We fit out response vans for police bomb squads. Our customers want a tracked bomb disposal robot, driven from a distance, that can inspect a suspect object, pick it up and carry it away.

1. Volume: 20 robots a year.
2. Payload on level ground with the arm fully stretched: 7 kg straight ahead, 4 kg to the side.
3. The gripper must reach at least 650 mm ahead of the tracks, and work from the ground up to a table 800 mm high.
4. It must grip objects up to 130 mm wide with at least 200 N, hold a pipe upright, and turn an object over.
5. The van's bay takes 1,000 x 550 mm over the running gear; the arm may stand above that. Mass with battery: 70 kg at most.
6. Driving: at least 0.6 m/s, ramps of 15 degrees, kerbs of 120 mm, and two hours on one charge.
7. The operator must see the gripper from a height of at least 850 mm, and the ground ahead and behind. Anything that stands so high must fold by hand.
8. After an emergency stop or loss of power, robot and arm must stay where they are, also on the ramp.
9. Operators will swing the arm sideways into walls. That must not break the drive.
10. It works outdoors in rain and mud. A damaged track must come off with hand tools, without opening the body.
11. It must work with our operator's station: commands at 433 MHz, video at 1.2 GHz, or a tether with an 8-pole X-coded M12 plug. Our 4 A charger has a T-coded M12 plug and charges the robot overnight in the van.
12. The maker should be a general machine builder with machining, gear cutting, sheet metal, welding, casting, moulding and electronics in-house or at regular suppliers.

# The design

**Seven kilograms a long way out**

The payload decides almost everything, so I start with the arm. I choose 660 mm from shoulder to elbow, 407 mm to the wrist and 210 mm to the grip, 1,277 mm in all. The shoulder sits 325 mm up and a little behind the tracks' middle, so the grip still reaches about 760 mm ahead of the tracks.

My mass estimates are 6.2 kg for the upper link with elbow, 2.6 kg for the forearm and 4 kg for wrist and gripper. Stretched level with 7 kg, the shoulder carries 88 N m from the payload and about 91 N m from the arm, 179 N m together. The elbow carries about 64 N m and the wrist about 16 N m.

Next is tipping. A kerb of 120 mm wants the front of the track high; a stretched arm wants it far forward on the ground. With a fixed high nose the robot tips about its front road wheels. The payload's lever is then 1,060 mm, and by my masses 7 kg overturns it. A fixed low nose has its idler axis 75 mm up, below the kerb's edge. Flippers would solve both, but need belts and drives of their own.

So the front idlers swing 21.5° on two arms. Up, their axis is 147 mm above the ground. Down, they stand on it and shorten the payload's lever to about 835 mm. I place the arms' pivot where the belt's length changes by only about 3 mm.

A screw jack moves them. About 2 N m on an M12 thread gives 1,600 N, and the smallest lever is 106 mm, so 170 N m. Lifting the loaded robot on its idlers asks 69 kg x 9.81 x 0.192 m = 130 N m.

**Tracks**

Each side has a 150 W planetary motor, a 4:1 spur stage and a 28-tooth sprocket at the rear. That gives 11.7 N m continuously, or 131 N at a pitch radius of 89 mm. A 15° ramp takes 175 N of the pair's 262 N with the payload aboard. The rest must cover rolling.

The motors are 160 mm long and the hull is 204 mm wide inside, so they cannot lie end to end. One lies ahead of its sprocket's axis, the other above it.

The belt is a bought steel-corded T20 with welded cleats. At 30 N m in reverse the pull is 337 N in each run, so about 675 N on the idler; its spring is set to 710 N. With the tension bolts backed off, the idler goes back 26.5 mm. That slackens the belt by 52 mm, by my estimate just enough to slide it off sideways once guard ring and rail are unscrewed.

**An arm that stays where it stops**

A geared shoulder would need about twice the elbow's reducer, and a brake. I use a screw strut under the link instead. At the lowest position, 5° above level, its lever is 94 mm, so the load is 179 / 0.094 = 1,900 N. The 55 W motor gives 2,290 N there.

To raise the link to 115° the strut must grow from 363 to 707 mm. A single screw with 344 mm of stroke does not fit in 363 mm beside its gearbox and nut, so I buy a two-stage one. Its lead angles of 2.1° and 3.3° lock by themselves.

The elbow needs 220° of swing, too much for a strut. A size 25 strain wave set of 160:1 behind a self-locking worm motor gives 0.78 x 160 x 0.7 = 87 N m. Eight M6 screws of class 12.9 clamp its output; the faces slip at 8 x 13.6 kN x 0.15 x 15 mm = 245 N m, above the drive's 130 N m peak.

The wrist has a worm and a 30-tooth bronze wheel, held to 21 N m by its current limit. Roll gives 9.7 N m, which turns 7 kg whose centre lies 140 mm off the axis. Tracks, turret, wrist and roll have spring brakes fed through the stop button. The screws of nose, shoulder and jaws hold themselves.

The turret turns on a bought crossed roller bearing with an 18:142 gear pair, 45 N m. With 4 kg out sideways on a 15° ramp it must hold about 30 N m. Between motor and pinion sits a slip clutch: two bronze faces under 2,640 N slip at 9 N m. That is about 72 N m at the turret, or a push of about 65 N at the hand. An index switch corrects the count afterwards.

In the gripper, an M8 screw pulls a nut that works two bell cranks, and parallel links keep the fingers square. With 2,000 N at the nut, each jaw presses with 254 N at a 40 mm opening and 234 N when nearly shut. A V groove in each finger keeps a pipe upright.

**How it is made**

At 20 a year I avoid tooling. The hull is a 3 mm belly, bent five times and welded between 8 mm laser-cut sides; slots in the sides locate the rail posts. Upper link and forearm are hollowed from one face of solid 6061 and closed with 2 mm sheet, so their pockets have cutter-sized corners. Gears are hobbed; all but the lightly loaded one on the grip screw are hardened, and their seats ground last. Six motors share one turned can and flange. Bearings, reducer, motors, battery, cameras and radios are bought.

**One cable through the turntable**

With all motor drivers in the hull, every arm motor's lead would twist at the turret. I put equal joint boards in hull, upper link and forearm, each driving three motors over CAN. One 5 mm cable passes through the turret, which swings 170° each way. At the shoulder it is laced with three leads into one loop; at elbow and wrist the cables hang in free loops.

Assembly starts with the welded, painted hull, then running gear, electronics and deck. Belts, turret, arm and mast follow. For battery or fuses, the nose is lowered (without power the tracks come off instead), six screws and two latches are released, and the deck is hoisted with the arm on it.

**Against the brief**

- Volume: met without moulds or dies.
- Maker: the listed trades cover the made parts, except for hardening, grinding, painting, anodising, blackening and spring winding, which still need suppliers.
- Payload ahead: met with the nose down. About the idlers, 7 kg and the arm overturn with about 9.5 kg m, and the other 49 kg hold with over 20 kg m. With it up the robot would tip, and the limit is about 4 kg. A load pin in the strut weighs the arm and the controller blocks moves beyond these limits.
- Payload to the side: 4 kg gives about 8.3 kg m of overturning against 10.3 kg m. Thin, and to be tested.
- Reach: met near shoulder height, with about 760 mm. Over the table, with the hand level, it is about 610 mm, because the grip motor hangs 58 mm below the hand's axis and must clear the top: missed there by 40 mm. On the ground it is barely 650 mm, with the hand slanted. Before release the forearm must grow by 45 mm, which gives at least 655 mm over the table; it costs about 5 N m at shoulder and elbow, and about 0.5 kg m of the margin to the side. With the forearm 27° from the vertical the hand then hangs 40 mm lower, so how far the shoulder may sink before a long pipe in the grip strikes the ground has to be worked out first. The model still has the 407 mm forearm.
- Grip: met, 150 mm opening and at least 234 N; roll is endless.
- Size: met, 900 x 476 mm. Mass: 62 kg estimated, to be weighed.
- Speed: met, 0.77 m/s. Ramp: to be tested; the drives climb it if rolling takes under 13% of the weight.
- Kerb: the edge meets the belt below the idler's axis; to be tested. A stair of 180 mm would meet it above, so I promise no stairs.
- Two hours: 768 Wh allows 384 W; driving at full rating takes about 320 W. To be tested.
- Views: met. The mast camera's tilt axis lies 976 mm up, and nose and tail have a camera each. The mast folds after pulling a pin and loosening a knob.
- Holding after a stop: to be tested on the ramp; each drive of tracks and arm locks itself or has a brake.
- Wall strikes: not shown yet. Sideways the clutch slips at 9 N m, but that is also the turret motor's peak. Its slip torque must be measured, and the motor's supplier asked what shock the gearhead bears. The other joints have no clutch, and current limits don't soften a blow; what a strike puts on them has to be worked out.
- Rain and mud: gasket, lip seals and glands; to be tested.
- Track change: to be tested, because the belt's slack leaves only a few millimetres to spare. Rail and guard ring come off first.
- Station and charger: met in bands and plugs, the signals to be tested with the station; 30 Ah at 4 A takes at least 7.5 hours.

The price of the one-piece deck is that a blown fuse needs a hoist. The battery charges in place, but whether the squads can get a hoist for a fuse is still to be asked of the buyer.

design.py (build123d, millimetres) builds the pieces and their assembly, and ends with product, the parts list, where each made piece names the folder of its shop programs. Its other words: bodies: what moves as one, the first standing still; joins: how the copies of a body hold; joints: a tree, each at 0 in the pose drawn; stops: copies that meet at the end of a range; loops: pins that close a linkage; couples: gears, screws, belts and cables; cables: drawn only; order: each copy with the way it comes from, and how far; show: about six seconds of the product at work; yearly: how many are made in a year; spec: the ratings, loads, sizes and flows of such a product; drives: what moves each axis; tools: tool points with their payload; tolerances: datums, sizes and fits that matter, by piece. Part 1 of 6:

FILE: design.py
"""Tracked bomb disposal robot: x points to the rear, y to the robot's right, z up."""

import math
from contextlib import contextmanager

from build123d import *


# ---------------------------------------------------------------- screws and bearings
# Every screw is set with medium thread locker. Gearbox flanges, lids, panel fittings and screws that pass the hull are set in sealant
PITCH = {2: 0.4, 2.5: 0.45, 3: 0.5, 4: 0.7, 5: 0.8, 6: 1, 8: 1.25, 10: 1.5, 12: 1.75, 16: 2}
TAP_DRILL = {2: 1.6, 2.5: 2.05, 3: 2.5, 4: 3.3, 5: 4.2, 6: 5, 8: 6.8, 10: 8.5, 12: 10.2, 16: 14}
CLEARANCE = {2: 2.4, 2.5: 2.9, 3: 3.4, 4: 4.5, 5: 5.5, 6: 6.6, 8: 9, 12: 12.5}
COUNTERBORE = {2.5: 5.5, 3: 6.5, 4: 8, 5: 9.5, 6: 11}
CAP_HEAD = {2: (3.8, 1.5), 2.5: (4.5, 2), 3: (5.5, 2.5), 4: (7, 3), 5: (8.5, 4), 6: (10, 5), 8: (13, 6)}  # ISO 4762: head, key
BUTTON_HEAD = {3: (5.7, 1.65, 2), 4: (7.6, 2.2, 2.5), 5: (9.5, 2.75, 3), 6: (10.5, 3.3, 4), 8: (14, 4.4, 5)}  # ISO 7380: head, height, key
SHOULDER_SCREWS = {6: (5, 9.5, 10, 4.5), 8: (6, 11, 13, 5.5)}  # ISO 7379: thread, its length, head, its height
SUNK_HEAD = 2.24  # ISO 10642: head over thread
HEX_HEAD = {6: (10, 4)}  # ISO 4017: flats, height
NUT = {5: (8, 4.7), 6: (10, 3), 8: (13, 4), 12: (18, 10.8)}  # ISO 4032; M6 and M8: ISO 4035, thin: flats, height
WASHER = {4: (4.3, 12, 1), 6: (6.4, 12, 1.6), 12: (13, 24, 2.5)}  # ISO 7089; M4: ISO 7093
CIRCLIP = {12: (11.5, 1, 3.3), 15: (14.3, 1, 3.6)}  # DIN 471: groove, thickness, lug
BEARING = {6000: (10, 26, 8), 6001: (12, 28, 8), 6002: (15, 32, 9), 6004: (20, 42, 12), 6005: (25, 47, 12),
           6802: (15, 24, 5), 6804: (20, 32, 7), 6900: (10, 22, 6), 6902: (15, 28, 7), 7001: (12, 28, 8)}  # ISO 15: bore, outside, width
KEYWAY = {2: (1.2, 1), 3: (1.8, 1.4), 4: (2.5, 1.8), 5: (3, 2.3), 6: (3.5, 2.8)}  # DIN 6885, by the key's width: depth in shaft, in hub; the jacks and the hollow roll shaft take small keys
CLINCH = {4: (5.4, 7.9), 5: (6.4, 8.7)}  # self-clinching nuts: shank, body
GLAND, GLAND_NUT, GLAND_HOLES_R = (16, 1.5, 6, 18, 21), (19, 2.8), 2.3  # EN 62444: thread, pitch, its length, flats, height; the insert has a hole for each of three leads
CLIP_W, CLIP_T, CLIP_REACH = 10, 1.2, 8  # nylon P-clip: its band, and from the cable's flank to the screw
WASHER_T = 3
BACKLASH, KEY_PLAY, LEAD_IN = 0.08, 0.05, 0.5
DOWEL_POSITION, GEARBOX_DOWEL_POSITION = 0.02, 0.015  # the zone that each hole of a pair of dowels keeps to
EDGE_BREAK = 0.3  # on the cut edges that a hand meets, where a piece is too long to tumble
SEAT = {number: outside - 0.015 for number, (_, outside, _) in BEARING.items()}  # N7, for a pressed outer ring

# ---------------------------------------------------------------- hull
HULL_HALF = 110
SIDE_T = 8
BELLY_T, BELLY_BEND = 3, 4
FLOOR_Z, RIM_Z, DECK_Z = 50, 208, 226
DECK_FRONT, HULL_REAR = -150, 445
GLACIS = 65  # slope of the front wall
NOSE_Z, CHIN_X = 140, -140  # the wall turns back under the nose
RIM_FLANGE = 24
GASKET_T, GASKET_FREE = 2, 3  # squeezed and as cut
DECK_ROUND, DECK_SKIN = 6, 5
DECK_RAIL = (-125, 410, 14, 14)  # from, to, width, height of the ribs that drop into the hull
DECK_BAYS = ((48, 145), (155, 252), (298, 428))
DECK_SCREW_X, DECK_SCREW_Z = (-100, 80, 250), 202  # with the nose down the tracks lie under them
LATCH_Y, LATCH_DOWN, LATCH_SHEET, LATCH_W = 78, 40, 1.2, 30  # the lever's pivot, down the front wall from the deck's edge
VENT_AT = (64, -76)
SOCKET_AT = (412, 52)
ROD_AERIAL_AT, ROD_AERIAL_L = (338, 76), 255
SHELF_Y, SHELF_W, SHELF_OUT, SHELF_DOWN = -76, 68, 46, 36
WHIP_AT, WHIP_L, WHIP_KNUCKLE = (472, -92), 240, (20, 42)  # the height of its joint, and how far the wing screw stands out
TETHER_AT = (472, -60)
PANEL_Z = 100  # rear wall: stop button, main switch, charging socket, camera
STOP_Y, SWITCH_Y, CHARGE_Y, TAIL_CAMERA_Y = 60, 18, -22, -62
NOSE_CAMERA = (-45, 32)  # y, and how far down the chin

# inside the hull
BATTERY, BATTERY_X, BATTERY_POSTS = (175, 165, 125), 195, (25, 58)
BATTERY_STOP, BATTERY_STOP_X, BATTERY_PLAY = (12, 45), 55, 0.5  # thick, high: two stops on each side of the hull
STRAP_W, STRAP_T, STRAP_FOOT = 60, 2, 26
PAD_T, PAD_FREE = 3.5, 5  # squeezed and as cut
POWER_BOARD, POWER_BOARD_X = (138, 150), -49
JOINT_BOARD, HULL_BOARD_X, BUS_PEG_X = (112, 48), 50, 51
BOARD_T, BOARD_EDGE, STANDOFF_L, PLUG_H = 1.6, 4, 10, 9
POWER_PLUGS = {"battery": (60, 0), "stop button": (42, -5), "charger": (45.5, -35), "charge lead": (58, -27), "hull bus": (57, -53), "arm bus": (57, 40),
               "left track motor": (16, 38), "left brake": (-44, 38), "right track motor": (16, -38), "right brake": (-44, -38),
               "radio modem": (-48, -66), "tether": (-28, -66), "video transmitter": (-48, 66), "mast camera": (-27.25, 66), "nose camera": (-7, 66), "tail camera": (-10, -66)}
JOINT_PLUGS = {1: (-27, -18.5), 2: (2, -18.5), 3: (31, -18.5), "angle": (39, 18), "load pin": (-36, 20.3)}
LANE_Z = 192  # cables run aft over the battery
RADIO, RADIO_AT, RADIO_HOLES = (100, 56, 22), (-25, 135), (70, 30)

# ---------------------------------------------------------------- running gear
TRACK_Y, BELT_W = 175, 70
BELT_PITCH, BELT_TOOTH, BELT_BACK, BELT_CORD = 20, 5, 3, 1.425  # T20 (DIN 7721); the cords lie this far outside the land
RIDGE_W, RIDGE_H = 17.5, 10  # guide ridge
CLEATS, CLEAT_H, CLEAT_FOOT, CLEAT_TIP = 39, 12, 20, 15
WHEEL_D, WHEEL_W, RIM_D, TYRE_W = 110, 52, 96, 17
WHEEL_HUB, WHEEL_INSIDE, WHEEL_DISH, WHEEL_WEB = 38, 86, 3, 6
WHEEL_HOLES, WHEEL_HOLE_D = 6, 19
WHEEL_X = (-100, 50, 200)
SPROCKET_X, SPROCKET_TEETH = 396, 28
SPROCKET_RIM, SPROCKET_GROOVE, SPROCKET_CORE, SPROCKET_INSIDE = 23, 18, 152, 138
SPROCKET_FACE, SPROCKET_WEB, SPROCKET_HUB, SPROCKET_HUB_END = 36, 10, 40, -10
GAP_TOP, GAP_DEEP, GAP_ROUND = 11, 6.3, 2.6  # T20 pulley gap
GUARD_D, GUARD_BORE, GUARD_T, GUARD_NOTCHES, GUARD_SCREW_R = 196, 104, 4, 14, 61
AXLE_COLLAR, AXLE_NECK, AXLE_D, AXLE_STUD = (32, 11), (20, 28.5), 16, 23.5
ARM_PIVOT = (-135, 99)  # about this point the belt's length keeps within 3 as the nose swings
ARM_L, ARM_ANGLE, ARM_T, ARM_W = 193, 14.5, 12, 36
NOSE_SWING = 21.5  # until the idlers stand on the ground
ARM_OUT = 12.7  # from the hull's side
PIVOT_TUBE, PIVOT_BUSH = (30, 4, 11), (20, 23, 11.5, 30, 1.5)  # outside, wall, end from the hull's side; bore, outside, length, flange, its thickness
ARM_PIN_D = 6  # pins tie both arms to one shaft
ARM_SLOT, ARM_END = 12, 25  # the tensioner's window and the arm's end, ahead of the idler
TENSION_SPRING = (3.5, 17.5, 9, 61.5, 50)  # wire, outside, active coils, free, fitted: 710 N; the track's peak pull in reverse puts 675 on it
TENSION_BLOCK, TENSION_ROOM = (8, 16), 38  # the nut that slides in the window, long and wide, and the room behind it: with the spring free the idler goes back 26.5, which slackens the belt by 52
IDLER_SHAFT_D = 18
RAIL_X, RAIL_Z, RAIL_IN, RAIL_SECTION = (-245, 485), 178, 224, (14, 20)
POST_X, POST_T = (-25, 125, 275), 12  # between the wheels
POST_ROOT, POST_TAB, POST_HORN = (112, 140), 20, 11  # the post passes under the track's top run at its lowest, and rises outside it

# final drives
DRIVE_M, DRIVE_TEETH, DRIVE_FACE = 1.25, (18, 72), (4, 18)
DRIVE_ANGLE = {-1: 180, 1: 90}  # where each side's motor lies, seen from its sprocket
CASE_HALF, CASE_ROOM, CASE_H, CASE_FLOOR, CASE_NOSE, CASE_SCREW_R = 49, 47, 25, 20, (54, 50), 54
CASE_BEARING = 28
TRACK_MOTOR = (42, 160, 28, 10, 27, 38)  # diameter, length, pilot, shaft, shaft length, bolt circle

# ---------------------------------------------------------------- drive can, six times
FLANGE_W, FLANGE_T, FLANGE_HOLES = 40, 6, 32
SPIGOT_D, SPIGOT_L = 34, 12
CAN_D, CAN_BORE, CAN_END, CAN_PITCH = 36, 33, 72, 0.75
CAP_T = 6
MOTOR_D, MOTOR_L, MOTOR_FACE, MOTOR_PILOT, MOTOR_PCD = 26, 84, -9, 13, 22
SHAFT_D, SHAFT_END = 8, -29
SHAFT_KEY, HEAVY_KEY = (2, -27, -15), (3, -27.5, -13.5)  # width, from, to; the gear motors of 6 N m have the heavy one
PINION_TEETH, PINION_FACE, PINION_L, PINION_HUB = 28, 7.5, 16, 17  # module 1
LEAD_D, LEAD_R, LEAD_Z, LEAD_BEND = 3, 14.75, -7, 9  # the lead runs down between motor and can, and leaves sideways under the flange
LEAD_SLOT, LEAD_NOTCH = 4, (6, 10)  # in the spigot and in the gearbox, each open toward the other
LEAD_OUTLET = (58, 66)  # on the motor's rear
BUSH_HOLE, BUSH_L = 5.5, 8

# ---------------------------------------------------------------- screw jacks of nose and shoulder
JACK_TEETH, JACK_HALF, JACK_BASE, JACK_TOP = 36, 22, 14, 44
JACK_TUBE_D = 23
JACK_SEAL, JACK_LIP = (16, 22, 3), 0.35  # and how far the tube pushes its lip out
JACK_JOURNAL, JACK_KEY_Z = 12, 23
JACK_SHIM = (20, 27.9, 1)  # under the lower bearing, picked for each jack so that the pair has an end play of 0.02 to 0.05
EYE_R, EYE_W, EYE_PIN, EYE_PIN_L = 12, 14.6, 12, 16
NOSE_PIVOT, NOSE_JACK_Y, NOSE_NECK, NOSE_TUBE_END = (-181, 199), 16, 15, 124
NOSE_NUT, NOSE_BORE, NOSE_RECESS = (17, 12, 3), 16.5, (11, 4)  # seat, length, flange; the bore for the stop washer, and the room for its screw's head
NOSE_SCREW_L, NOSE_EYE = 82, (30, 16)  # the washer on the screw's tip meets the nut with the nose down, and the tube's floor with it up, when the can is still 4 from the idler shaft
LUG_T, LUG_FLOOR, LUG_RIB = 10, 3.5, 18  # each ear of the jack's clevis, the floor between them, and the ribs behind it
JACK_PIN_HEAD = (16, 3)
STRUT_PIVOT, STRUT_Y, STRUT_NECK, STRUT_ON_LINK = (-92, 282), 70, 18, 560
STRUT_TUBE_END, STRUT_STAGES, STRUT_LEAD = 285, (18, 12), 2  # lead angles of 2.1 and 3.3 degrees: both lock themselves
STRUT_NUT, STRUT_BORES = (21, 32, 3), (19, 12.5)  # seat, length, flange; the bores that the stages run in
STRUT_DRAIN = 3  # at the floor of the tube's bore, for the rain that runs down the screw
STRUT_RETRACTED = (72, 335, 125)  # ends of the hollow screw, foot of the inner one
STRUT_COLLAR = 4  # on each stage's foot: it meets the thread above after 174; fully out the strut buckles at 4700 N
LINK_POST, CHEEK_POST = (26, 22, 16, 24), (32, 27, 12, 15)  # collar, flats, thread, its length
LOAD_PIN = (10, 16, 19, 8)  # in the strut's upper eye: thread, its length, the head's flats and height

# ---------------------------------------------------------------- turret
TURRET_X, TABLE_D, TABLE_Z = -35, 210, 260
TABLE_T, TABLE_SKIRT, TABLE_GAP, TABLE_EDGE = 10, 4, 1.5, 3
SLEW_BEARING = (55, 120, 15, 85, 65, 105)  # bore, outside, width, rollers, bolt circles
SLEW_Z, SLEW_TEETH, SLEW_FACE, SLEW_ANGLE = 234, (18, 142), 12, -100
SLEW_BOX_H, SLEW_BOX_DROP = 32, 19
SLEW_SPIGOT, SLEW_STEM, SLEW_KEY = 38, 12, (4, -17.5, 0.5)  # the box's pilot; the pinion's stem, and its key: width, from, to
CLUTCH_CUP, CLUTCH_THREAD, CLUTCH_NUT = (33, 28.5, 1, 3.5, 19), (30, 1), (5, 22)  # outside, bore, underside, floor, rim; the nut's height and its spanner holes' circle
CLUTCH_HUB, CLUTCH_PLATE, FRICTION_WASHER = 14, 3, (17, 28.2, 2)
DISC_SPRING = (28, 14.2, 1.5, 2.15, 1.7)  # DIN 2093 A 28: outside, bore, thickness, free, fitted: 2640 N, and two faces of greased bronze (0.15 at a radius of 11.5) slip at 9 N m
SLEW_INDEX = (8, 30, 1)  # thread, length, gap: a switch in the deck sees the turntable's stop pin when the arm is straight ahead
SLEW_STOP = (8, 24, 95)  # diameter, length, radius: a pin in the deck and one in the turntable meet at 175 degrees
YOKE, YOKE_H, YOKE_HALF = (-27, 93), 14, 25  # along x from the turret's axis
YOKE_SCREWS, YOKE_SCREW_Y = (-18, 52, 84), 14
CHEEK_SCREWS, CHEEK_DOWELS, CHEEK_SCREW_Z = (5, 21, 37, 63), (-8, 74), 8  # the dowels set the two bearings in line
HARNESS_BORE, YOKE_TROUGH = 16, (14, 11)  # the cables lie in the trough when the link is down
CHEEK_LEADS, CHEEK_LEAD_Z = {"turret": (-1, 31), "encoder": (-1, 40), "strut": (1, 31)}, 19  # side and place of each lead's hole, under the link at its lowest
YOKE_CLIP, CHEEK_CLIP = (13, 20), (76, 28.5)  # the screws of the leads' clips
SHOULDER = (115, 325)
TURRET_SWING, SHOULDER_RANGE, ELBOW_RANGE = 170, (5, 115), (42, 262)  # the link above the horizontal; the angle inside the elbow
CHEEK_T, CHEEK_FOOT = 15, TABLE_Z + 0.5
CHEEK = ((60, CHEEK_FOOT), (172, 274, 45), (172, 365, 30), (122, 415, 12), (92, 402, 30), (10, 340, 60))
CHEEK_TOE = ((-45, 299, 20), (-109, 299, 16), (-109, CHEEK_FOOT))  # on the right cheek, for the jack
BEARING_CAP = (70, 11, 58)  # diameter, height, bolt circle
SHOULDER_COVER = (104, 34, 3, 84)  # diameter, height, wall, bolt circle
ENCODER, ENCODER_LEAD_Z = (36, 14, 48), 18

# ---------------------------------------------------------------- upper link, along its own x
LINK_L, LINK_ANGLE = 660, 46
LINK_NEAR, LINK_FAR, LINK_ROUND, LINK_WALL, LINK_FLOOR = -20, 22, 5, 8, 3
LINK = ((-50, -50, 49), (660, -42), (660, 43), (532, 68, 30), (36, 78, 45), (-50, 24, 30))
LINK_COVER_FROM, LINK_CREASE = 34, ((483, -45), (527, 70))
LINK_HOOK_X = 278
LINK_SCREW_X, LINK_SCREW_Y, COVER_T = (130, 290, 440), 16.5, 2
LINK_BOARD_AT, LINK_LEADS, LINK_FAR_LEAD, LINK_PIN_LEAD, COVER_LEAD = (210, 33), (66, 92), (490, 42), (460, 24), (478, 14)
TONGUE = (536, 30, -6)  # the elbow's tongue: its end, half width, underside
TONGUE_SCREWS = ((546, 20), (596, 20))

# ---------------------------------------------------------------- elbow
DRUM_D, DRUM_NEAR, DRUM_BOSS = 92, -42, (44, 4)
CROSS_BEARING, CROSS_Z = (40, 65, 10, 52), 9  # bore, outside, width, rollers
CLAMP_PCD, CLAMP_T, CLAMP_NIP = 78, 4, 0.3  # the outer ring stands so far out of its seat
HUB_SHIM, HUB_NIP = (40.1, 50, 0.5), 0.03  # picked for each bearing, so that the disc nips the inner ring and still seats on the hub to carry the torque
WAVE = (85, 10, 75, 63.5, 40, 20, 30, 21.8, 11)  # size 25 set: outside, width, bolt circle, teeth, boss, pilot, boss bolts, cup, shaft
WAVE_Z, WAVE_RATIO = 5, 160
HUB_D, HUB_SQUARE, HUB_FLOOR = 48, 38, 8  # the last is the forearm's, under its screws
DROP_L, DROP_T, DROP_TIP = 92, 5, 10
ELBOW_PLUG_X = -68
ELBOW_MOTOR = (36, 26, 13, 26, 62, 30)  # gearbox across, high, worm's offset, motor across, long, bolt circle

# ---------------------------------------------------------------- forearm, along its own x
FORE_L, FORE_ANGLE = 407, 27  # from the vertical
FORE_R, FORE_NEAR, FORE_FAR = (43, 36), 29, 57
FORE_COVER, FORE_SCREW_X, FORE_SCREW_Y = (108, 364), (160, 252, 344), 31
FORE_BOARD_X, FORE_GLAND_X = 226, (124, 320)

# ---------------------------------------------------------------- wrist: x forward from its axis, y up, z to the right
WRIST_HALF, WRIST_LOW, WRIST_NEAR, WRIST_FAR = 36, -37, -29, 28
WORM_M, WORM_D, WORM_TEETH, WORM_Z, WORM_FACE = 1.5, 18, 30, 8, 12
WORM_THREAD, WORM_BEARING, WORM_BACKLASH = (-8, 12), 21, 0.14
WORM_JOURNAL = (-18.5, -13)  # for its second bearing, from the can's flange
WHEEL_THROAT, WHEEL_OUTSIDE, WHEEL_CROWN = 7.7, 49, 6  # the hob's radius is larger than the worm's, which eases the teeth's ends
WRIST_STOP = (5, 21, 3)  # a pin in the forearm: diameter, radius, and how far it runs in the cap's groove
OVERRUN = 2  # degrees from a range's end to the stop that the joint is homed against
WRIST_CAP, WRIST_CAP_ANGLES = (63, 5, 50, 27.8), (10, 170, 230, 310)  # flange, thick, spigot, screws' radius
WORM_COVER = (29, 38, 13, 7)  # from, to, underside, chamfer
WRIST_BEVEL = 9
WRIST_CLIPS = ((1, -3, 19, 1), (2, -30, 22.5, -1))  # on the front face, to keep the leads from the palm: how many, the screw's y and z, and the side that they lie on
ROLL_AT, ROLL_TEETH = (-20, -12), 48
ROLL_BOX_L, ROLL_COVER_T = 37, 3
ROLL_COVER_BOSS = (24, 9, 2)  # over the grip screw's nuts: diameter, height, wall
ROLL_BEARINGS = (-35.5, -26.5)  # of the roll's pinion
ROLL_BOX = ((-58, -20), (-58, 22), (-30, 29), (29, 29), (29, -22), (22, -58), (-20, -58))  # about the roll axis
ROLL_BOX_SCREWS, ROLL_BOX_DOWELS = ((9, 15), (-12, 13), (13, -13), (-13, -13)), ((22, -8), (-3, 23))
ROLL_COVER_SCREWS = ((-54, 16), (-54, -16), (-16, -54), (16, -54), (24, 24), (-26, 22))
ROLL_SHAFT_D, ROLL_SHAFT_END, ROLL_FLANGE = 15, -90, (36, 2, 11, 27)  # from the wrist's front face

# ---------------------------------------------------------------- gripper: x forward from the wrist's face, z up
PALM_GAP, PALM_T = 15, 10
PALM = ((24, 38), (32, 64, 6), (50, 64, 8), (68, 32, 10), (92, 14, 4))
PALM_WINDOW = (33, 76, 14)
PALM_HUB, PALM_SCREW = (11, 24, 40, 62), (32, 24)  # from, step, to, diameter
BRIDGE, BRIDGE_SCREW = (80, 92, 13), (86, 8.5)
OUTER_PIVOT, INNER_PIVOT = (42, 54), (54, 32)
GRIP_LINK, GRIP_LINK_END, GRIP_PLAY = 76, 7.5, 0.4
CRANK_L, CRANK_ANGLE, CRANK_HEAD, CRANK_NECK = 20, 15.5, 10, 6
GRIP_NUT, GRIP_SCREW_D, GRIP_SHANK = (22, 16, 6.5), 8, 7.96  # length, half width, floor of the slots
FINGER = ((-9, -9, 6), (92, -9), (92, -3, 2), (62, 9, 20), (-4, 31, 8), (-21, 31, 7), (-21, 14, 6))  # from the inner pin
FINGER_TAPER, FINGER_SLOT = (40, 10), 11
FINGER_POCKETS = (((19, 13.5), (41, 13.5), (19, -9)), ((19, -13.5), (63, -10.5), (63, 10.5), (44, 12)))  # in its flank, with a slanted rib between them
JAW_VEE, JAW_PADS, JAW_PAD = (44, 24, 120), (14, 88), (19, 3)  # the groove that keeps a pipe upright: middle, width, angle; the pads' ends; their height and thickness
JAW_GAP, JAW_MOST = 40, 150
PIPE_AT, PIPE_D, PIPE_ENDS = 174, 32, (-227, 259)

# ---------------------------------------------------------------- mast
MAST_AT, MAST_W, MAST_WALL = (275, 107), 25, 2
MAST_HINGE_Z, MAST_TUBE, MAST_FOLD = 256, (286, 934), 85
MAST_BRACKET, MAST_FOOT_R, MAST_STOP_R = (44, 34, 12, 15), 22, 15.5  # long, wide, foot, upright
MAST_LOCK_R, MAST_LOCK_D = 47, 8  # the pin that locks the mast upright or folded
MAST_BUFFER, MAST_BUFFER_AT, MAST_TRACK = (30, 30, 20), (120, 94), 92  # the folded mast lies on it: diameter, height, stud; the stop pin's track runs on past it
MAST_GUIDES, MAST_STEADY = (716, 887), 897  # heights of the cable guides on its back, and of the screw that steadies the pan motor
MAST_CAP = (32, 18, 4, 24, 8)  # across, socket, top, journal, its height
PAN_MOTOR = (20, 58, 4, 18, 15)  # diameter, length, shaft, its length, bolt circle
HEAD_X, HEAD_Y, HEAD_H, HEAD_NECK = (-21, 72), (-17, 14), 57, 19
TILT_Z, TILT_POSE = 38, 10
TILT_MOTOR = (46, 32, 25, 14.5, 24.4, 31)  # gearbox long, wide, high, shaft from its end, motor across, long
TILT_DISC = (58, 11)
PAN_STOP, TILT_STOP = (2, 15, 1.7), (3, 25.5, 3.5)  # pins in the head: diameter, radius, and how far each runs in its groove
CAMERA_BOX, CAMERA_WALL, CAMERA_LIFT, CAMERA_ROUND = (96, 66, 48), 3, 6, 4
CAMERA_ROOF = ((48, 37, 7), (26, 45, 20), (-10, 45, 10), (-20, 53, 8), (-48, 53, 7))  # it slopes over the lens and has a hump at the rear
CAMERA_BLOCK, WINDOW_D, LAMP_AT = (74, 40, 38), 30, (22, 13)

# ---------------------------------------------------------------- sizes that follow
X, Y, Z = Vector(1, 0, 0), Vector(0, 1, 0), Vector(0, 0, 1)
SIDES = {-1: "left", 1: "right"}


def sin(degrees):
    return math.sin(math.radians(degrees))


def cos(degrees):
    return math.cos(math.radians(degrees))


def polar(r, degrees, centre=(0, 0)):
    return centre[0] + r * cos(degrees), centre[1] + r * sin(degrees)


def ring_of(r, count, first=0, centre=(0, 0)):
    return [polar(r, first + k * 360 / count, centre) for k in range(count)]


def bearing_of(a, b):
    return math.degrees(math.atan2(b[1] - a[1], b[0] - a[0]))


def glacis_x(z):
    return DECK_FRONT - (DECK_Z - z) * cos(GLACIS) / sin(GLACIS)


HULL_INSIDE = HULL_HALF - SIDE_T
HULL_LINE = ((glacis_x(RIM_Z), RIM_Z), (glacis_x(NOSE_Z), NOSE_Z), (CHIN_X, FLOOR_Z), (HULL_REAR, FLOOR_Z), (HULL_REAR, RIM_Z))
BELLY_LINE = ((glacis_x(RIM_Z) + RIM_FLANGE, RIM_Z), *HULL_LINE, (HULL_REAR - RIM_FLANGE, RIM_Z))
DECK_UNDER = RIM_Z + GASKET_T
STRAP_X, STRAP_Z = BATTERY[0] / 2 + STRAP_T + 1, BATTERY[2] + PAD_T + STRAP_T
STRAP_LINE = ((-STRAP_X - STRAP_FOOT, STRAP_T), (-STRAP_X, STRAP_T), (-STRAP_X, STRAP_Z), (STRAP_X, STRAP_Z), (STRAP_X, STRAP_T), (STRAP_X + STRAP_FOOT, STRAP_T))
STOP_PLACES = [BATTERY_X + side * BATTERY_STOP_X for side in SIDES]
STRAP_STUDS = [(x * (STRAP_X + STRAP_FOOT / 2 + 1), y * STRAP_W / 4) for x in (-1, 1) for y in (-1, 1)]
SHELF_LINE = ((SHELF_OUT, 0), (0, 0), (0, -SHELF_DOWN))
SHELF_SCREWS = [(SHELF_Y + y, RIM_Z - SHELF_DOWN + 11) for y in (-12, 20)]
SPROCKET_PITCH_R = SPROCKET_TEETH * BELT_PITCH / (2 * math.pi)
WHEEL_PITCH_R = WHEEL_D / 2 + BELT_TOOTH + BELT_CORD
CORD_Z = CLEAT_H + BELT_BACK - BELT_CORD
WHEEL_Z = CORD_Z + WHEEL_PITCH_R
SPROCKET = (SPROCKET_X, CORD_Z + SPROCKET_PITCH_R)
IDLER = polar(ARM_L, 180 - ARM_ANGLE, ARM_PIVOT)
TRACK_OUT = TRACK_Y - HULL_HALF
WHEEL_OUT = TRACK_OUT - WHEEL_W / 2
DRIVE_C = DRIVE_M * sum(DRIVE_TEETH) / 2
CASE_SCREWS = [polar(CASE_SCREW_R, a) for a in (45, 135, 225, 315)] + [(DRIVE_C + 20, y) for y in (-13, 13)]
CASE_DOWELS = [(DRIVE_C - 4, side * 30) for side in SIDES]
TRACK_MOTOR_SCREWS = ring_of(TRACK_MOTOR[5] / 2, 4, 0, (DRIVE_C, 0))
CAN_MOTOR_SCREWS = ring_of(MOTOR_PCD / 2, 4, 45)
JACK_C = (JACK_TEETH + PINION_TEETH) / 2
JACK_SCREWS = [(x, y * side) for x, y in ((-17, 17), (JACK_C + FLANGE_HOLES / 2, FLANGE_HOLES / 2)) for side in (-1, 1)]
JACK_DOWELS = [(JACK_C / 2, side * (JACK_HALF - 4)) for side in (-1, 1)]
NOSE_JACK_L = math.dist(NOSE_PIVOT, IDLER)
INDEX_AT = (TURRET_X + SLEW_STOP[2], 0)
GLAND_HOLES = ring_of(GLAND_HOLES_R, 3)
SLEW_PINION = polar(sum(SLEW_TEETH) / 2, SLEW_ANGLE)
ELBOW = polar(LINK_L, 180 - LINK_ANGLE, SHOULDER)
STRUT_TOP = polar(STRUT_ON_LINK, 180 - LINK_ANGLE, SHOULDER)
STRUT_L = math.dist(STRUT_PIVOT, STRUT_TOP)
STRUT_SHORTEST = math.dist(STRUT_PIVOT, polar(STRUT_ON_LINK, 180 - SHOULDER_RANGE[0], SHOULDER))
STRUT_SEAT = STRUT_Y - EYE_W / 2 - 1.2  # the posts' faces, behind the bushes' flanges
SPLINE_Z = WAVE_Z - WAVE[7]
WRIST = polar(FORE_L, 270 - FORE_ANGLE, ELBOW)
WORM_C = (WORM_D + WORM_M * WORM_TEETH) / 2
WORM_LEAD = math.pi * WORM_M
WORM_ANGLE = math.degrees(math.atan(WORM_M / WORM_D))
WRIST_TOP = WORM_C + FLANGE_W / 2
WRIST_CAP_SCREWS = [polar(WRIST_CAP[3], a) for a in WRIST_CAP_ANGLES]
ROLL_C = (ROLL_TEETH + PINION_TEETH) / 2
CRANK_PIN = polar(CRANK_L, -90 - CRANK_ANGLE, INNER_PIVOT)
FINGER_PIN = (OUTER_PIVOT[0] - INNER_PIVOT[0], OUTER_PIVOT[1] - INNER_PIVOT[1])
PALM_TOP = PALM_GAP / 2 + PALM_T
MAST_TOP = MAST_TUBE[1] + MAST_CAP[2]


# ================================================================ features that many pieces share
CUT = Mode.SUBTRACT


def at(origin, z=Z, x=None):
    """A place, with its z and x."""
    z = Vector(z)
    return Location(Plane(origin, x_dir=x or (Y if abs(z.X) > 0.9 else X), z_dir=z))


def way(place, local=Z):
    return (place * Pos(local)).position - place.position


def section(*points):
    """Half a turned piece, as (radius, z)."""
    return Face(Wire.make_polygon([(r, 0, z) for r, z in points]))


def outline(points, z=0, r=0):
    """A flat shape through (x, y) or (x, y, corner radius)."""
    corners, edges = [], []
    for before, p, after in zip((points[-1], *points), points, (*points[1:], points[0])):
        here, radius = Vector(p[0], p[1], z), p[2] if len(p) > 2 else r
        a, b = ((Vector(q[0], q[1], z) - here).normalized() for q in (before, after))
        half = a.get_angle(b) / 2
        reach = radius * cos(half) / sin(half)
        corners.append((here + a * reach, here + (a + b).normalized() * (radius / sin(half) - radius) if radius else None, here + b * reach))
    for (start, middle, end), following in zip(corners, (*corners[1:], corners[0])):
        if middle is not None:
            edges.append(Edge.make_three_point_arc(start, middle, end))
        if (end - following[0]).length > 1e-6:
            edges.append(Edge.make_line(end, following[0]))
    face = Face(Wire(edges))
    return face if face.normal_at().Z > 0 else -face


def slab(points, z0, z1, r=0, mode=Mode.ADD):
    extrude(outline(points, z0, r), z1 - z0, dir=Z, mode=mode)


def block(x0, x1, y0, y1, z0, z1, r=0, mode=Mode.ADD):
    slab(((x0, y0), (x1, y0), (x1, y1), (x0, y1)), z0, z1, r, mode)


def rod(d, z0, z1, places=((0, 0),), mode=Mode.ADD):
    """Round features along the z of each place."""
    with Locations(*places), Locations((0, 0, (z0 + z1) / 2)):
        Cylinder(d / 2, abs(z1 - z0), mode=mode)


def bore(d, z0, z1, places=((0, 0),)):
    rod(d, z0, z1, places, CUT)


def lead_in(d, z, way, places=((0, 0),), wide=LEAD_IN):
    """The chamfer round a bore's mouth that looks up (1) or down (-1)."""
    with Locations(*places), Locations((0, 0, z - way * wide / 2)):
        Cone(*(d / 2, d / 2 + wide)[::way], wide, mode=CUT)


def seat_bore(d, mouth, floor, places=((0, 0),)):
    """A bore that something is fitted into."""
    bore(d, mouth, floor, places)
    lead_in(d, mouth, 1 if mouth > floor else -1, places)


def stop_groove(pin, z, way, start, sweep):
    """The arc that a stop pin (diameter, radius, depth) runs in, in the face at z that looks up (1) or down (-1)."""
    d, r, deep = pin
    with BuildSketch(Plane.XY.offset(z), mode=Mode.PRIVATE) as track:
        SlotArc(CenterArc((0, 0), r, start - OVERRUN, sweep + 2 * OVERRUN), d + 0.4)
    extrude(track.sketch, deep + 0.3, dir=Z * -way, mode=CUT)


def tapped(m, depth, places):
    """Blind threads for screws that go so deep under each place: tapped 1.5 pitches deeper, and drilled 2 more."""
    bore(TAP_DRILL[m], 0, -depth - 3.5 * PITCH[m], places)
    bore(m, 0, -depth - 1.5 * PITCH[m], places)


def screw_holes(m, depth, places, sunk=0, cone=False):
    """Clearance holes that go down from each place, plain, counterbored or countersunk."""
    with Locations(*places):
        if cone:
            CounterSinkHole(CLEARANCE[m] / 2, SUNK_HEAD * m / 2, depth, 90)
        elif sunk:
            CounterBoreHole(CLEARANCE[m] / 2, COUNTERBORE[m] / 2, sunk, depth)
    if not (cone or sunk):
        bore(CLEARANCE[m], 0, -depth, places)


def on(z, points, way=1):
    """Places on the face at z that looks up (1) or down (-1)."""
    return [at((x, y, z), Z * way) for x, y in points]


def corners(w, h=None, centre=(0, 0)):
    return [(centre[0] + x * w / 2, centre[1] + y * (h or w) / 2) for x in (-1, 1) for y in (-1, 1)]


def corners_of(x0, x1, wide):
    return ((x0, -wide / 2), (x1, -wide / 2), (x1, wide / 2), (x0, wide / 2))


def both(points):
    return [(p[0], side * p[1]) for p in points for side in SIDES]


def mirrored(points):
    return [(p[0], -p[1], *p[2:]) for p in points] + list(points[::-1])


def board_holes(size, centre=(0, 0)):
    return corners(size[0] - 2 * BOARD_EDGE, size[1] - 2 * BOARD_EDGE, centre)


def hull_of(a, ra, b, rb, z=0):
    """The shape round two circles."""
    way, lean = bearing_of(a, b), math.degrees(math.asin((ra - rb) / math.dist(a, b)))
    spot = lambda centre, r, angle: Vector(*polar(r, way + angle, centre), z)
    return Face(Wire([Edge.make_three_point_arc(spot(a, ra, 90 - lean), spot(a, ra, 180), spot(a, ra, lean - 90)),
                      Edge.make_line(spot(a, ra, lean - 90), spot(b, rb, lean - 90)),
                      Edge.make_three_point_arc(spot(b, rb, lean - 90), spot(b, rb, 0), spot(b, rb, 90 - lean)),
                      Edge.make_line(spot(b, rb, 90 - lean), spot(a, ra, 90 - lean))]))


def folded(line, t, r):
    """The section, in the xz plane, of sheet that lies to the left of a line and is bent at its corners."""
    ways = [(Vector(*b) - Vector(*a)).normalized() for a, b in zip(line, line[1:])]
    left = [Vector(-w.Y, w.X) for w in ways]
    near, far = [(*line[0], 0)], [(*tuple(Vector(*line[0]) + left[0] * t)[:2], 0)]
    for p, a, b, na, nb in zip(line[1:], ways, ways[1:], left, left[1:]):
        inward = a.cross(b).Z > 0
        near.append((*p, r + t * inward))
        far.append((*tuple(Vector(*p) + (na + nb) * (t / (1 + na.dot(nb))))[:2], r + t * (not inward)))
    near.append((*line[-1], 0))
    far.append((*tuple(Vector(*line[-1]) + left[-1] * t)[:2], 0))
    return Plane.XZ * outline(near + far[::-1])


def tooth_half(m, count, r, backlash=BACKLASH):
    """Half the angle that an involute tooth of 20 degrees takes up at a radius."""
    pitch = m * count / 2
    involute = lambda r: math.tan(math.acos(pitch * cos(20) / r)) - math.acos(pitch * cos(20) / r)
    return math.degrees((math.pi * m - 2 * backlash) / (4 * pitch) + involute(pitch) - involute(r))


def teeth(m, count, z=0):
    """A gear's outline, with a tooth on +x."""
    pitch = m * count / 2
    base, tip, root = pitch * cos(20), pitch + m, pitch - 1.25 * m
    half = lambda r: tooth_half(m, count, r)
    low = max(base, root + 0.35 * m)
    flank = [(r, half(r)) for r in (low, 0.55 * low + 0.45 * tip, tip)]
    foot = half(low) + math.degrees(0.24 * m / root)
    edges = []
    for k in range(count):
        spot = lambda r, angle: Vector(*polar(r, angle + k * 360 / count), z)
        up, down = [spot(r, -a) for r, a in flank], [spot(r, a) for r, a in flank[::-1]]
        edges += [Edge.make_line(spot(root, -foot), up[0]), Edge.make_three_point_arc(*up), Edge.make_three_point_arc(up[-1], spot(tip, 0), down[0]),
                  Edge.make_three_point_arc(*down), Edge.make_line(down[-1], spot(root, foot)),
                  Edge.make_three_point_arc(spot(root, foot), spot(root, 180 / count), spot(root, 360 / count - foot))]
    return Face(Wire(edges))


def keyed_bore(d, key, mouth, end):
    seat_bore(d, mouth, end)
    block(0, d / 2 + KEYWAY[key][1], -(key + KEY_PLAY) / 2, (key + KEY_PLAY) / 2, *sorted((mouth, end)), mode=CUT)


def key_face(d, key, z0, z1):
    """The outline of a round-ended key, on the floor of its seat in a shaft."""
    return Plane((d / 2 - KEYWAY[key][0], 0, 0), x_dir=Y, z_dir=X) * hull_of((0, z0 + key / 2), key / 2, (0, z1 - key / 2), key / 2)


def key_seat(d, key, z0, z1):
    extrude(key_face(d, key, z0, z1), key, dir=X, mode=CUT)


def shaft(*steps, inside=0):
    """The section of a stepped shaft, (diameter, from, to) rising along z, with a lead-in at each end."""
    points = [p for d, z0, z1 in steps for p in ((d / 2, z0), (d / 2, z1))]
    (r0, z0), (r1, z1), c = points[0], points[-1], LEAD_IN
    return section((inside / 2, z0), (r0 - c, z0), (r0, z0 + c), *points[1:-1], (r1, z1 - c), (r1 - c, z1), (inside / 2, z1))


def spigot(d, tip, root):
    """The section of a pilot, with a lead-in at its tip."""
    c = math.copysign(LEAD_IN, root - tip)
    return section((0, tip), (d / 2 - LEAD_IN, tip), (d / 2, tip + c), (d / 2, root), (0, root))


def groove(d, z):
    """The groove for a DIN 471 circlip that starts at z."""
    floor, t, _ = CIRCLIP[d]
    revolve(section((floor / 2, z), (d, z), (d, z + t + 0.1), (floor / 2, z + t + 0.1)), Axis.Z, mode=CUT)


def stud(m, z_end, z_shoulder):
    """Lead-in and relief of a male thread that runs from its end to a shoulder."""
    way, r, p = math.copysign(1, z_shoulder - z_end), m / 2, PITCH[m]
    root = round(r - 0.7 * p, 1)
    revolve(section((root, z_end), (r + 1, z_end), (r + 1, z_end + way * (r + 1 - root))), Axis.Z, mode=CUT)
    revolve(section((root, z_shoulder), (r + 0.1, z_shoulder), (r + 0.1, z_shoulder - way * 3), (root, z_shoulder - way * 3)), Axis.Z, mode=CUT)


def sleeve(inside, outside, length):
    with BuildPart() as part:
        rod(outside, 0, length)
        bore(inside, 0, length)
    return part.part


def can_seat(place, through=False):
    """Where a drive can plugs in, below the place: bore for its spigot, four M3, and the notch that its lead drops into."""
    wide, deep = LEAD_NOTCH
    seat_bore(SPIGOT_D, 0, -SPIGOT_L - 0.5, [place])
    if not through:
        tapped(3, 6, [place * Pos(x, y) for x, y in corners(FLANGE_HOLES)])
    extrude(place * outline(corners_of(0, 1.5 * FLANGE_W, wide)), deep, dir=-way(place), mode=CUT)


# ================================================================ standard parts
def hex_socket(flats, top, depth):
    slab(ring_of(flats / math.sqrt(3), 6), top - depth, top, mode=CUT)


def make_cap_screw(m, length):
    head, key = CAP_HEAD[m]
    with BuildPart() as screw:
        revolve(section((0, -length), (0.38 * m, -length), (m / 2, 0.12 * m - length), (m / 2, 0), (head / 2, 0), (head / 2, 0.9 * m), (head / 2 - 0.1 * m, m), (0, m)), Axis.Z)
        hex_socket(key, m, 0.55 * m)
    return screw.part


def make_button_screw(m, length):
    head, high, key = BUTTON_HEAD[m]
    with BuildPart() as screw:
        revolve(section((0, -length), (0.38 * m, -length), (m / 2, 0.12 * m - length), (m / 2, 0), (head / 2, 0), (head / 2, 0.15 * high), (0.44 * head, 0.5 * high), (0.62 * key, high), (0, high)), Axis.Z)
        hex_socket(key, high, 0.6 * high)
    return screw.part


def make_hex_screw(m, length):
    flats, high = HEX_HEAD[m]
    with BuildPart() as screw:
        slab(ring_of(flats / math.sqrt(3), 6), 0, high)
        revolve(section((0, 0), (flats, 0), (flats, high - 0.4 * flats), (flats / 2, high), (0, high)), Axis.Z, mode=Mode.INTERSECT)
        revolve(section((0, -length), (0.38 * m, -length), (m / 2, 0.12 * m - length), (m / 2, 0), (0, 0)), Axis.Z)
    return screw.part


def make_sunk_screw(m, length):
    head = SUNK_HEAD * m
    with BuildPart() as screw:
        revolve(section((0, -length), (0.4 * m, -length), (m / 2, 0.1 * m - length), (m / 2, (m - head) / 2), (head / 2, 0), (0, 0)), Axis.Z)
        hex_socket(BUTTON_HEAD[m][2], 0, 0.44 * m)
    return screw.part


def make_set_screw(m, length):
    with BuildPart() as screw:
        revolve(section((0, -length), (0.38 * m, -length), (m / 2, 0.12 * m - length), (m / 2, 0), (0, 0)), Axis.Z)
        hex_socket(m / 2, 0, 0.39 * length)
    return screw.part


def make_shoulder_screw(d, length):
    m, thread, head, high = SHOULDER_SCREWS[d]
    with BuildPart() as screw:  # ISO 7379
        revolve(shaft((m, -thread, -3 * PITCH[m]), (0.77 * m, -3 * PITCH[m], 0), (d - 0.03, 0, length), (head, length, length + high)), Axis.Z)
        hex_socket(d / 2, length + high, 0.55 * high)
    return screw.part


def make_nut(m):
    flats, high = NUT[m]
    with BuildPart() as nut:
        slab(ring_of(flats / math.sqrt(3), 6), 0, high)
        c = 0.1 * flats
        revolve(section((m / 2, 0), (flats / 2, 0), (flats / 2 + c, 0.8 * c), (flats / 2 + c, high - 0.8 * c), (flats / 2, high), (m / 2, high)), Axis.Z, mode=Mode.INTERSECT)
    return nut.part


def make_clinch_nut(m):
    shank, body = CLINCH[m]
    with BuildPart() as nut:
        revolve(section((m / 2, -0.9), (shank / 2, -0.9), (shank / 2, 0), (body / 2, 0), (body / 2, 2), (m / 2, 2)), Axis.Z)
    return nut.part


def make_washer(m):
    return sleeve(*WASHER[m])


def make_dowel(d, length):
    with BuildPart() as pin:
        revolve(section((0, 0), (0.4 * d, 0), (d / 2, 0.1 * d), (d / 2, length - 0.1 * d), (0.4 * d, length), (0, length)), Axis.Z)
    return pin.part


def make_key(d, key, length):
    with BuildPart() as part:  # lies in its seat in a shaft of diameter d, from z = 0
        extrude(key_face(d, key, 0, length), key, dir=X)
    return part.part


def make_circlip(d):
    floor, t, lug = CIRCLIP[d]
    with BuildPart() as clip:
        rod(floor + 0.9 * lug, 0, t, [(0, 0.1 * lug)])
        rod(1.1 * lug, 0, t, [polar(floor / 2 + 0.45 * lug, a) for a in (245, 295)])
        bore(floor, 0, t)
        block(-1.2, 1.2, -d, 0, 0, t, mode=CUT)
        bore(1.5, 0, t, [polar(floor / 2 + 0.5 * lug, a) for a in (245, 295)])
    return clip.part


def race(number):
    d, outside, _ = BEARING[number]
    return d + 0.32 * (outside - d)


def make_inner_ring(number):
    return sleeve(BEARING[number][0], race(number), BEARING[number][2])


def make_outer_ring(number):
    _, outside, width = BEARING[number]
    with BuildPart() as ring:
        revolve(shaft((outside, 0, width), inside=race(number) + 0.6), Axis.Z)
    return ring.part


def make_bush(d, outside, length, flange, t):
    with BuildPart() as bush:  # the flange stands on z = 0; the bore is d + 0.05 once it is pressed in
        revolve(section((d / 2 + 0.025, t), (d / 2 + 0.025, t - length), (outside / 2 - 0.3, t - length), (outside / 2, t - length + 0.5), (outside / 2, 0), (flange / 2, 0), (flange / 2, t)), Axis.Z)
    return bush.part


def make_plain_bush(d, outside, length):
    return sleeve(d + 0.05, outside, length)


def roller_ring(d, outside, width, rollers, inner):
    """One ring of a crossed roller bearing; the rollers are a ridge on the inner one."""
    p, h, c = rollers / 2, 0.28 * width, width / 2
    if inner:
        return section((d / 2 + 0.5, 0), (p - 0.25, 0), (p - 0.25, c - h), (p, c - h), (p + h, c), (p, c + h), (p - 0.25, c + h), (p - 0.25, width), (d / 2 + 0.5, width), (d / 2, width - 0.5), (d / 2, 0.5))
    return section((p + 0.25, 0), (outside / 2 - 0.5, 0), (outside / 2, 0.5), (outside / 2, width - 0.5), (outside / 2 - 0.5, width), (p + 0.25, width), (p + 0.25, c + h), (p + 0.25 + h, c), (p + 0.25, c - h))


def make_shaft_seal():
    with BuildPart() as seal:  # DIN 3760 A 25 x 35 x 7, the open side up
        revolve(section((17, 0), (17.5, 0.7), (17.5, 7), (16, 7), (16, 2), (14.4, 2), (14.4, 6.6), (13.6, 6.6), (12.5, 5), (13.4, 2), (13.5, 0)), Axis.Z)
    return seal.part


def make_jack_seal():
    inside, outside, wide = (size / 2 for size in JACK_SEAL)
    with BuildPart() as seal:  # type G; the lip is drawn free, toward the weather
        revolve(section((inside + 1.2, 0), (outside - 0.3, 0), (outside, 0.3), (outside, 2 * wide), (outside - 1, 2 * wide), (outside - 1, 1), (inside + 1.4, 1), (inside + 0.7, 2.6), (inside - JACK_LIP, 2.2)), Axis.Z)
    return seal.part


def make_mast_buffer():
    d, high, long = MAST_BUFFER
    return fitting((8, -long, 0), (d, 0, high))


def make_standoff():
    return sleeve(3, 4.2, STANDOFF_L)


def make_stud():
    with BuildPart() as part:
        revolve(shaft((5, 0, 15)), Axis.Z)
    return part.part


def make_magnet():
    with BuildPart() as magnet:
        rod(6, 0, 3)
    return magnet.part


# ================================================================ hull
FRONT_WALL = at((DECK_FRONT, 0, DECK_Z), (-sin(GLACIS), 0, cos(GLACIS)), (cos(GLACIS), 0, sin(GLACIS)))  # x runs up the slope
CHIN_ANGLE = bearing_of(HULL_LINE[1], HULL_LINE[2])
CHIN = at((HULL_LINE[1][0], 0, NOSE_Z), (sin(CHIN_ANGLE), 0, -cos(CHIN_ANGLE)), (cos(CHIN_ANGLE), 0, sin(CHIN_ANGLE)))  # x runs down
LATCHES = [FRONT_WALL * Pos(-LATCH_DOWN - 3, side * LATCH_Y) for side in SIDES]

LATCH_SCREWS, LATCH_REACH, CATCH_SCREWS = ((-11, 0), (-36, 0)), 26.2, ((9.5, -11), (9.5, 11))
FLOOR_BOARDS = (Pos(POWER_BOARD_X, 0), Pos(HULL_BOARD_X, 0) * Rot(0, 0, 90))


def rear_wall(y, z=PANEL_Z):
    return at((HULL_REAR, y, z), X)


FRONT_GROMMET, REAR_GLAND = FRONT_WALL * Pos(-62, -42), rear_wall(SHELF_Y + 4, RIM_Z - SHELF_DOWN - 12)
NOSE_EYE_PLACE = CHIN * Pos(NOSE_CAMERA[1], NOSE_CAMERA[0])


def floor_posts():
    return [place * Pos(x, y, FLOOR_Z) for place, size in zip(FLOOR_BOARDS, (POWER_BOARD, JOINT_BOARD)) for x, y in board_holes(size)]


def drive_frame(side):
    """On the hull side's outer face at the sprocket's axis, with x toward the motor."""
    return Pos(SPROCKET[0], -side * SPROCKET[1]) * Rot(0, 0, -side * DRIVE_ANGLE[side])


def hull_side(side):
    """Outer face up, at z = 0."""
    flat = lambda points: [(x, -side * z) for x, z in points]
    drive = drive_frame(side)
    with BuildPart() as plate:
        slab([(*p, 0 if k in (0, 4) else BELLY_BEND + BELLY_T) for k, p in enumerate(flat(HULL_LINE))], -SIDE_T, 0)
        bore(CLEARANCE[12], 0, -SIDE_T, flat((x, WHEEL_Z) for x in WHEEL_X))
        bore(PIVOT_TUBE[0] + 0.2, 0, -SIDE_T, flat([ARM_PIVOT]))
        for x, y in flat((x, sum(POST_ROOT) / 2) for x in POST_X):  # slots for the rail posts' tabs
            block(x - POST_T / 2 - 0.1, x + POST_T / 2 + 0.1, y - POST_TAB / 2 - 0.1, y + POST_TAB / 2 + 0.1, -SIDE_T, 0, mode=CUT)
        bore(CLEARANCE[5], 0, -SIDE_T, flat((x, DECK_SCREW_Z) for x in DECK_SCREW_X))
        bore(CLEARANCE[4], 0, -SIDE_T, flat(corners(*RADIO_HOLES, RADIO_AT)))
        seat_bore(SEAT[6002], 0, 2 - SIDE_T, [drive])  # the final drive
        bore(26, 0, -SIDE_T, [drive])
        bore(TRACK_MOTOR[2], 0, -SIDE_T, [drive * Pos(DRIVE_C, 0)])
        screw_holes(4, SIDE_T, [drive * Pos(p) for p in TRACK_MOTOR_SCREWS], cone=True)
        bore(5, 0, -SIDE_T, [drive * Pos(p) for p in CASE_SCREWS])
        seat_bore(4, 0, -SIDE_T, [drive * Pos(p) for p in CASE_DOWELS])
    return plate.part


def make_left_side():
    return hull_side(-1)


def make_right_side():
    return hull_side(1)


def make_belly():
    with BuildPart() as belly:
        extrude(folded(BELLY_LINE, BELLY_T, BELLY_BEND), HULL_INSIDE, dir=Y, both=True)
        bore(CLINCH[4][0], 0, -BELLY_T, [latch * Pos(p) for latch in LATCHES for p in LATCH_SCREWS])
        bore(16.2, 0, -BELLY_T, [NOSE_EYE_PLACE, rear_wall(STOP_Y), rear_wall(CHARGE_Y), rear_wall(TAIL_CAMERA_Y), rear_wall(SWITCH_Y), REAR_GLAND])
        bore(8, 0, -BELLY_T, [FRONT_GROMMET])
        bore(CLINCH[5][0], 0, -BELLY_T, [rear_wall(*p) for p in SHELF_SCREWS])
        bore(4.2, 0, BELLY_T, floor_posts())
        bore(5, 0, BELLY_T, [(BATTERY_X + x, y, FLOOR_Z) for x, y in STRAP_STUDS])
    return belly.part


def make_pivot_tube():
    d, wall, out = PIVOT_TUBE
    end = HULL_HALF + out
    with BuildPart() as tube:  # welded through both sides, it keeps the hull tight round the nose's shaft
        rod(d, -end, end)
        bore(d - 2 * wall, -end, end)
        for side in SIDES:
            seat_bore(PIVOT_BUSH[1], side * end, side * (end - PIVOT_BUSH[2]))
    return tube.part


LUG_HIGH = (glacis_x(NOSE_PIVOT[1]) - NOSE_PIVOT[0]) * sin(GLACIS)
LUG_HALF = EYE_PIN_L / 2 + LUG_T


def make_jack_lug():
    """A clevis about the jack's pivot; x runs up the front wall."""
    with BuildPart() as lug:
        slab(((-17, -LUG_HIGH), (8, -LUG_HIGH), (EYE_R, -4, 6), (EYE_R, EYE_R, EYE_R), (-EYE_R, EYE_R, EYE_R)), -LUG_HALF, LUG_HALF)
        block(-2 * EYE_R, 2 * EYE_R, LUG_FLOOR - LUG_HIGH, EYE_R, -EYE_PIN_L / 2, EYE_PIN_L / 2, mode=CUT)
        seat_bore(EYE_PIN, LUG_HALF, -LUG_HALF)
    return lug.part


def make_jack_pin():
    head, high = JACK_PIN_HEAD
    with BuildPart() as pin:  # in double shear; the jack's peak presses each ear with 9 MPa
        revolve(shaft((EYE_PIN - 0.03, -LUG_HALF - 4, LUG_HALF), (head, LUG_HALF, LUG_HALF + high)), Axis.Z)
        groove(EYE_PIN, -LUG_HALF - 1.3)
    return pin.part


def make_lug_rib():
    wall = -LUG_HIGH - BELLY_T
    with BuildPart() as rib:  # one behind each ear of the lug leads the jack's thrust into the wall's two bends
        slab(((-52, wall), (-38, wall - LUG_RIB, 6), (2, wall - LUG_RIB, 6), (11, wall)), 0, SIDE_T)
    return rib.part


def make_gasket():
    with BuildPart() as gasket:
        block(glacis_x(RIM_Z) + 2, HULL_REAR - 1, 0.5 - HULL_HALF, HULL_HALF - 0.5, 0, GASKET_FREE, 2)
        block(BELLY_LINE[0][0], BELLY_LINE[-1][0], -HULL_INSIDE - 0.5, HULL_INSIDE + 0.5, 0, GASKET_FREE, 3, CUT)
    return gasket.part


def make_deck():
    """Its top lies at z = 0."""
    under = DECK_UNDER - DECK_Z
    x0, x1, wide, high = DECK_RAIL
    with BuildPart() as deck:
        block(glacis_x(DECK_UNDER), HULL_REAR, -HULL_HALF, HULL_HALF, under, 0)
        fillet(deck.edges().filter_by(Axis.X).group_by(Axis.Z)[-1], DECK_ROUND)
        split(bisect_by=Plane(Pos(0, 0, -DECK_Z) * FRONT_WALL), keep=Keep.BOTTOM)
        for side in SIDES:
            block(x0, x1, *sorted((side * (HULL_INSIDE - 0.2), side * (HULL_INSIDE - wide))), under - high, under, 3)
            tapped(5, 8, [at((x, side * (HULL_INSIDE - 0.2), DECK_SCREW_Z - DECK_Z), Y * side) for x in DECK_SCREW_X])
        chamfer([e for e in deck.edges().group_by(Axis.Z)[0]], 1)
        for a, b in DECK_BAYS:
            block(a, b, wide - HULL_INSIDE, HULL_INSIDE - wide, under, -DECK_SKIN, 10, CUT)
        seat_bore(96, 0, -2.5, [(TURRET_X, 0)])  # pilot of the turret's gear
        seat_bore(SLEW_STOP[0], 0, -10.5, [(TURRET_X - SLEW_STOP[2], 0)])
        tapped(8, MAST_BUFFER[2], on(0, [MAST_BUFFER_AT]))
        bore(40, 0, under, [(TURRET_X, 0)])
        bore(5, 0, under, ring_of(SLEW_BEARING[5] / 2, 8, 0, (TURRET_X, 0)))
        bore(6, 0, under, mast_screws(MAST_AT[0], MAST_AT[1] - MAST_W / 2 - MAST_BRACKET[1]))
        bore(16.2, 0, under, [SOCKET_AT])
        bore(12, 0, under, [VENT_AT])
        bore(SLEW_INDEX[0], 0, under, [INDEX_AT])
        bore(10.2, 0, under, [ROD_AERIAL_AT])
        tapped(4, 7, [Pos(0, 0, -DECK_Z) * latch * Pos(LATCH_REACH + x, y) for latch in LATCHES for x, y in CATCH_SCREWS])
    return deck.part


def mast_screws(x, y):
    return [(x + side * 13, y + 9) for side in SIDES]


def make_aerial_shelf():
    with BuildPart() as shelf:
        extrude(folded(SHELF_LINE, BELLY_T, BELLY_BEND), SHELF_W / 2, dir=Y, both=True)
        bore(10.2, 0, -BELLY_T, [(WHIP_AT[0] - HULL_REAR, WHIP_AT[1] - SHELF_Y)])
        bore(16.2, 0, -BELLY_T, [(TETHER_AT[0] - HULL_REAR, TETHER_AT[1] - SHELF_Y)])
        bore(CLEARANCE[5], 0, BELLY_T, [at((0, y - SHELF_Y, z - RIM_Z), X) for y, z in SHELF_SCREWS])
    return shelf.part


def make_battery_strap():
    with BuildPart() as strap:
        extrude(folded(STRAP_LINE[::-1], STRAP_T, STRAP_T), STRAP_W / 2, dir=Y, both=True)
        bore(CLEARANCE[5], 0, STRAP_T, STRAP_STUDS)
    return strap.part


def make_battery_pad():
    with BuildPart() as pad:
        block(6 - BATTERY[0] / 2, BATTERY[0] / 2 - 6, -STRAP_W / 2, STRAP_W / 2, 0, PAD_FREE, 3)
    return pad.part


def make_battery_stop():
    """x inward from the hull's side, y up from its floor."""
    (thick, high), reach = BATTERY_STOP, HULL_INSIDE - BATTERY[1] / 2 - BATTERY_PLAY
    with BuildPart() as stop:  # it keeps the battery 3.5 from the rear stub axle
        slab(((3, 0), (reach, 0), (reach, high - 8, 6), (reach - 4, high, 2), (0, high), (0, 3)), -thick / 2, thick / 2)
    return stop.part


def make_battery():
    long, wide, high = BATTERY
    with BuildPart() as pack:
        block(-long / 2, long / 2, -wide / 2, wide / 2, 0, high, 6)
        rod(16, high, high + 6, both([(BATTERY_POSTS[0] - long / 2, BATTERY_POSTS[1])]))
    return pack.part


def make_radio():
    long, wide, high = RADIO
    with BuildPart() as case:
        block(-long / 2, long / 2, -wide / 2, wide / 2, 0, high, 4)
        rod(8, 0, 8, [at((long / 2, 0, high / 2), X), at((-long / 2, 0, high / 2), -X)])
        bore(4, 0, 8, corners(*RADIO_HOLES))
    return case.part


def bare_board(size, pegs=()):
    with BuildPart() as board:
        block(-size[0] / 2, size[0] / 2, -size[1] / 2, size[1] / 2, 0, BOARD_T)
        bore(3.2, 0, BOARD_T, board_holes(size))
        for x in pegs:
            bore(3, 0, BOARD_T, [(x, 0)])
    return board.part


def make_power_board():
    return bare_board(POWER_BOARD)


def make_joint_board():
    return bare_board(JOINT_BOARD, (-BUS_PEG_X, BUS_PEG_X))


def make_latch_base():
    half = LATCH_W / 2 - 1.5
    with BuildPart() as base:
        block(-42, 5, -half, half, 0, LATCH_SHEET)
        extrude(Plane.XZ * outline(((-5, 0), (5, 0), (5, 13.4, 4.9), (-5, 13.4, 4.9))), half, dir=Y, both=True)
        block(-6, 6, LATCH_SHEET - half, half - LATCH_SHEET, LATCH_SHEET, 14, mode=CUT)
        rod(3, -half - 2.4, half + 2.4, [at((0, 0, 8.4), Y)])
        bore(4.3, 0, LATCH_SHEET, LATCH_SCREWS)
    return base.part
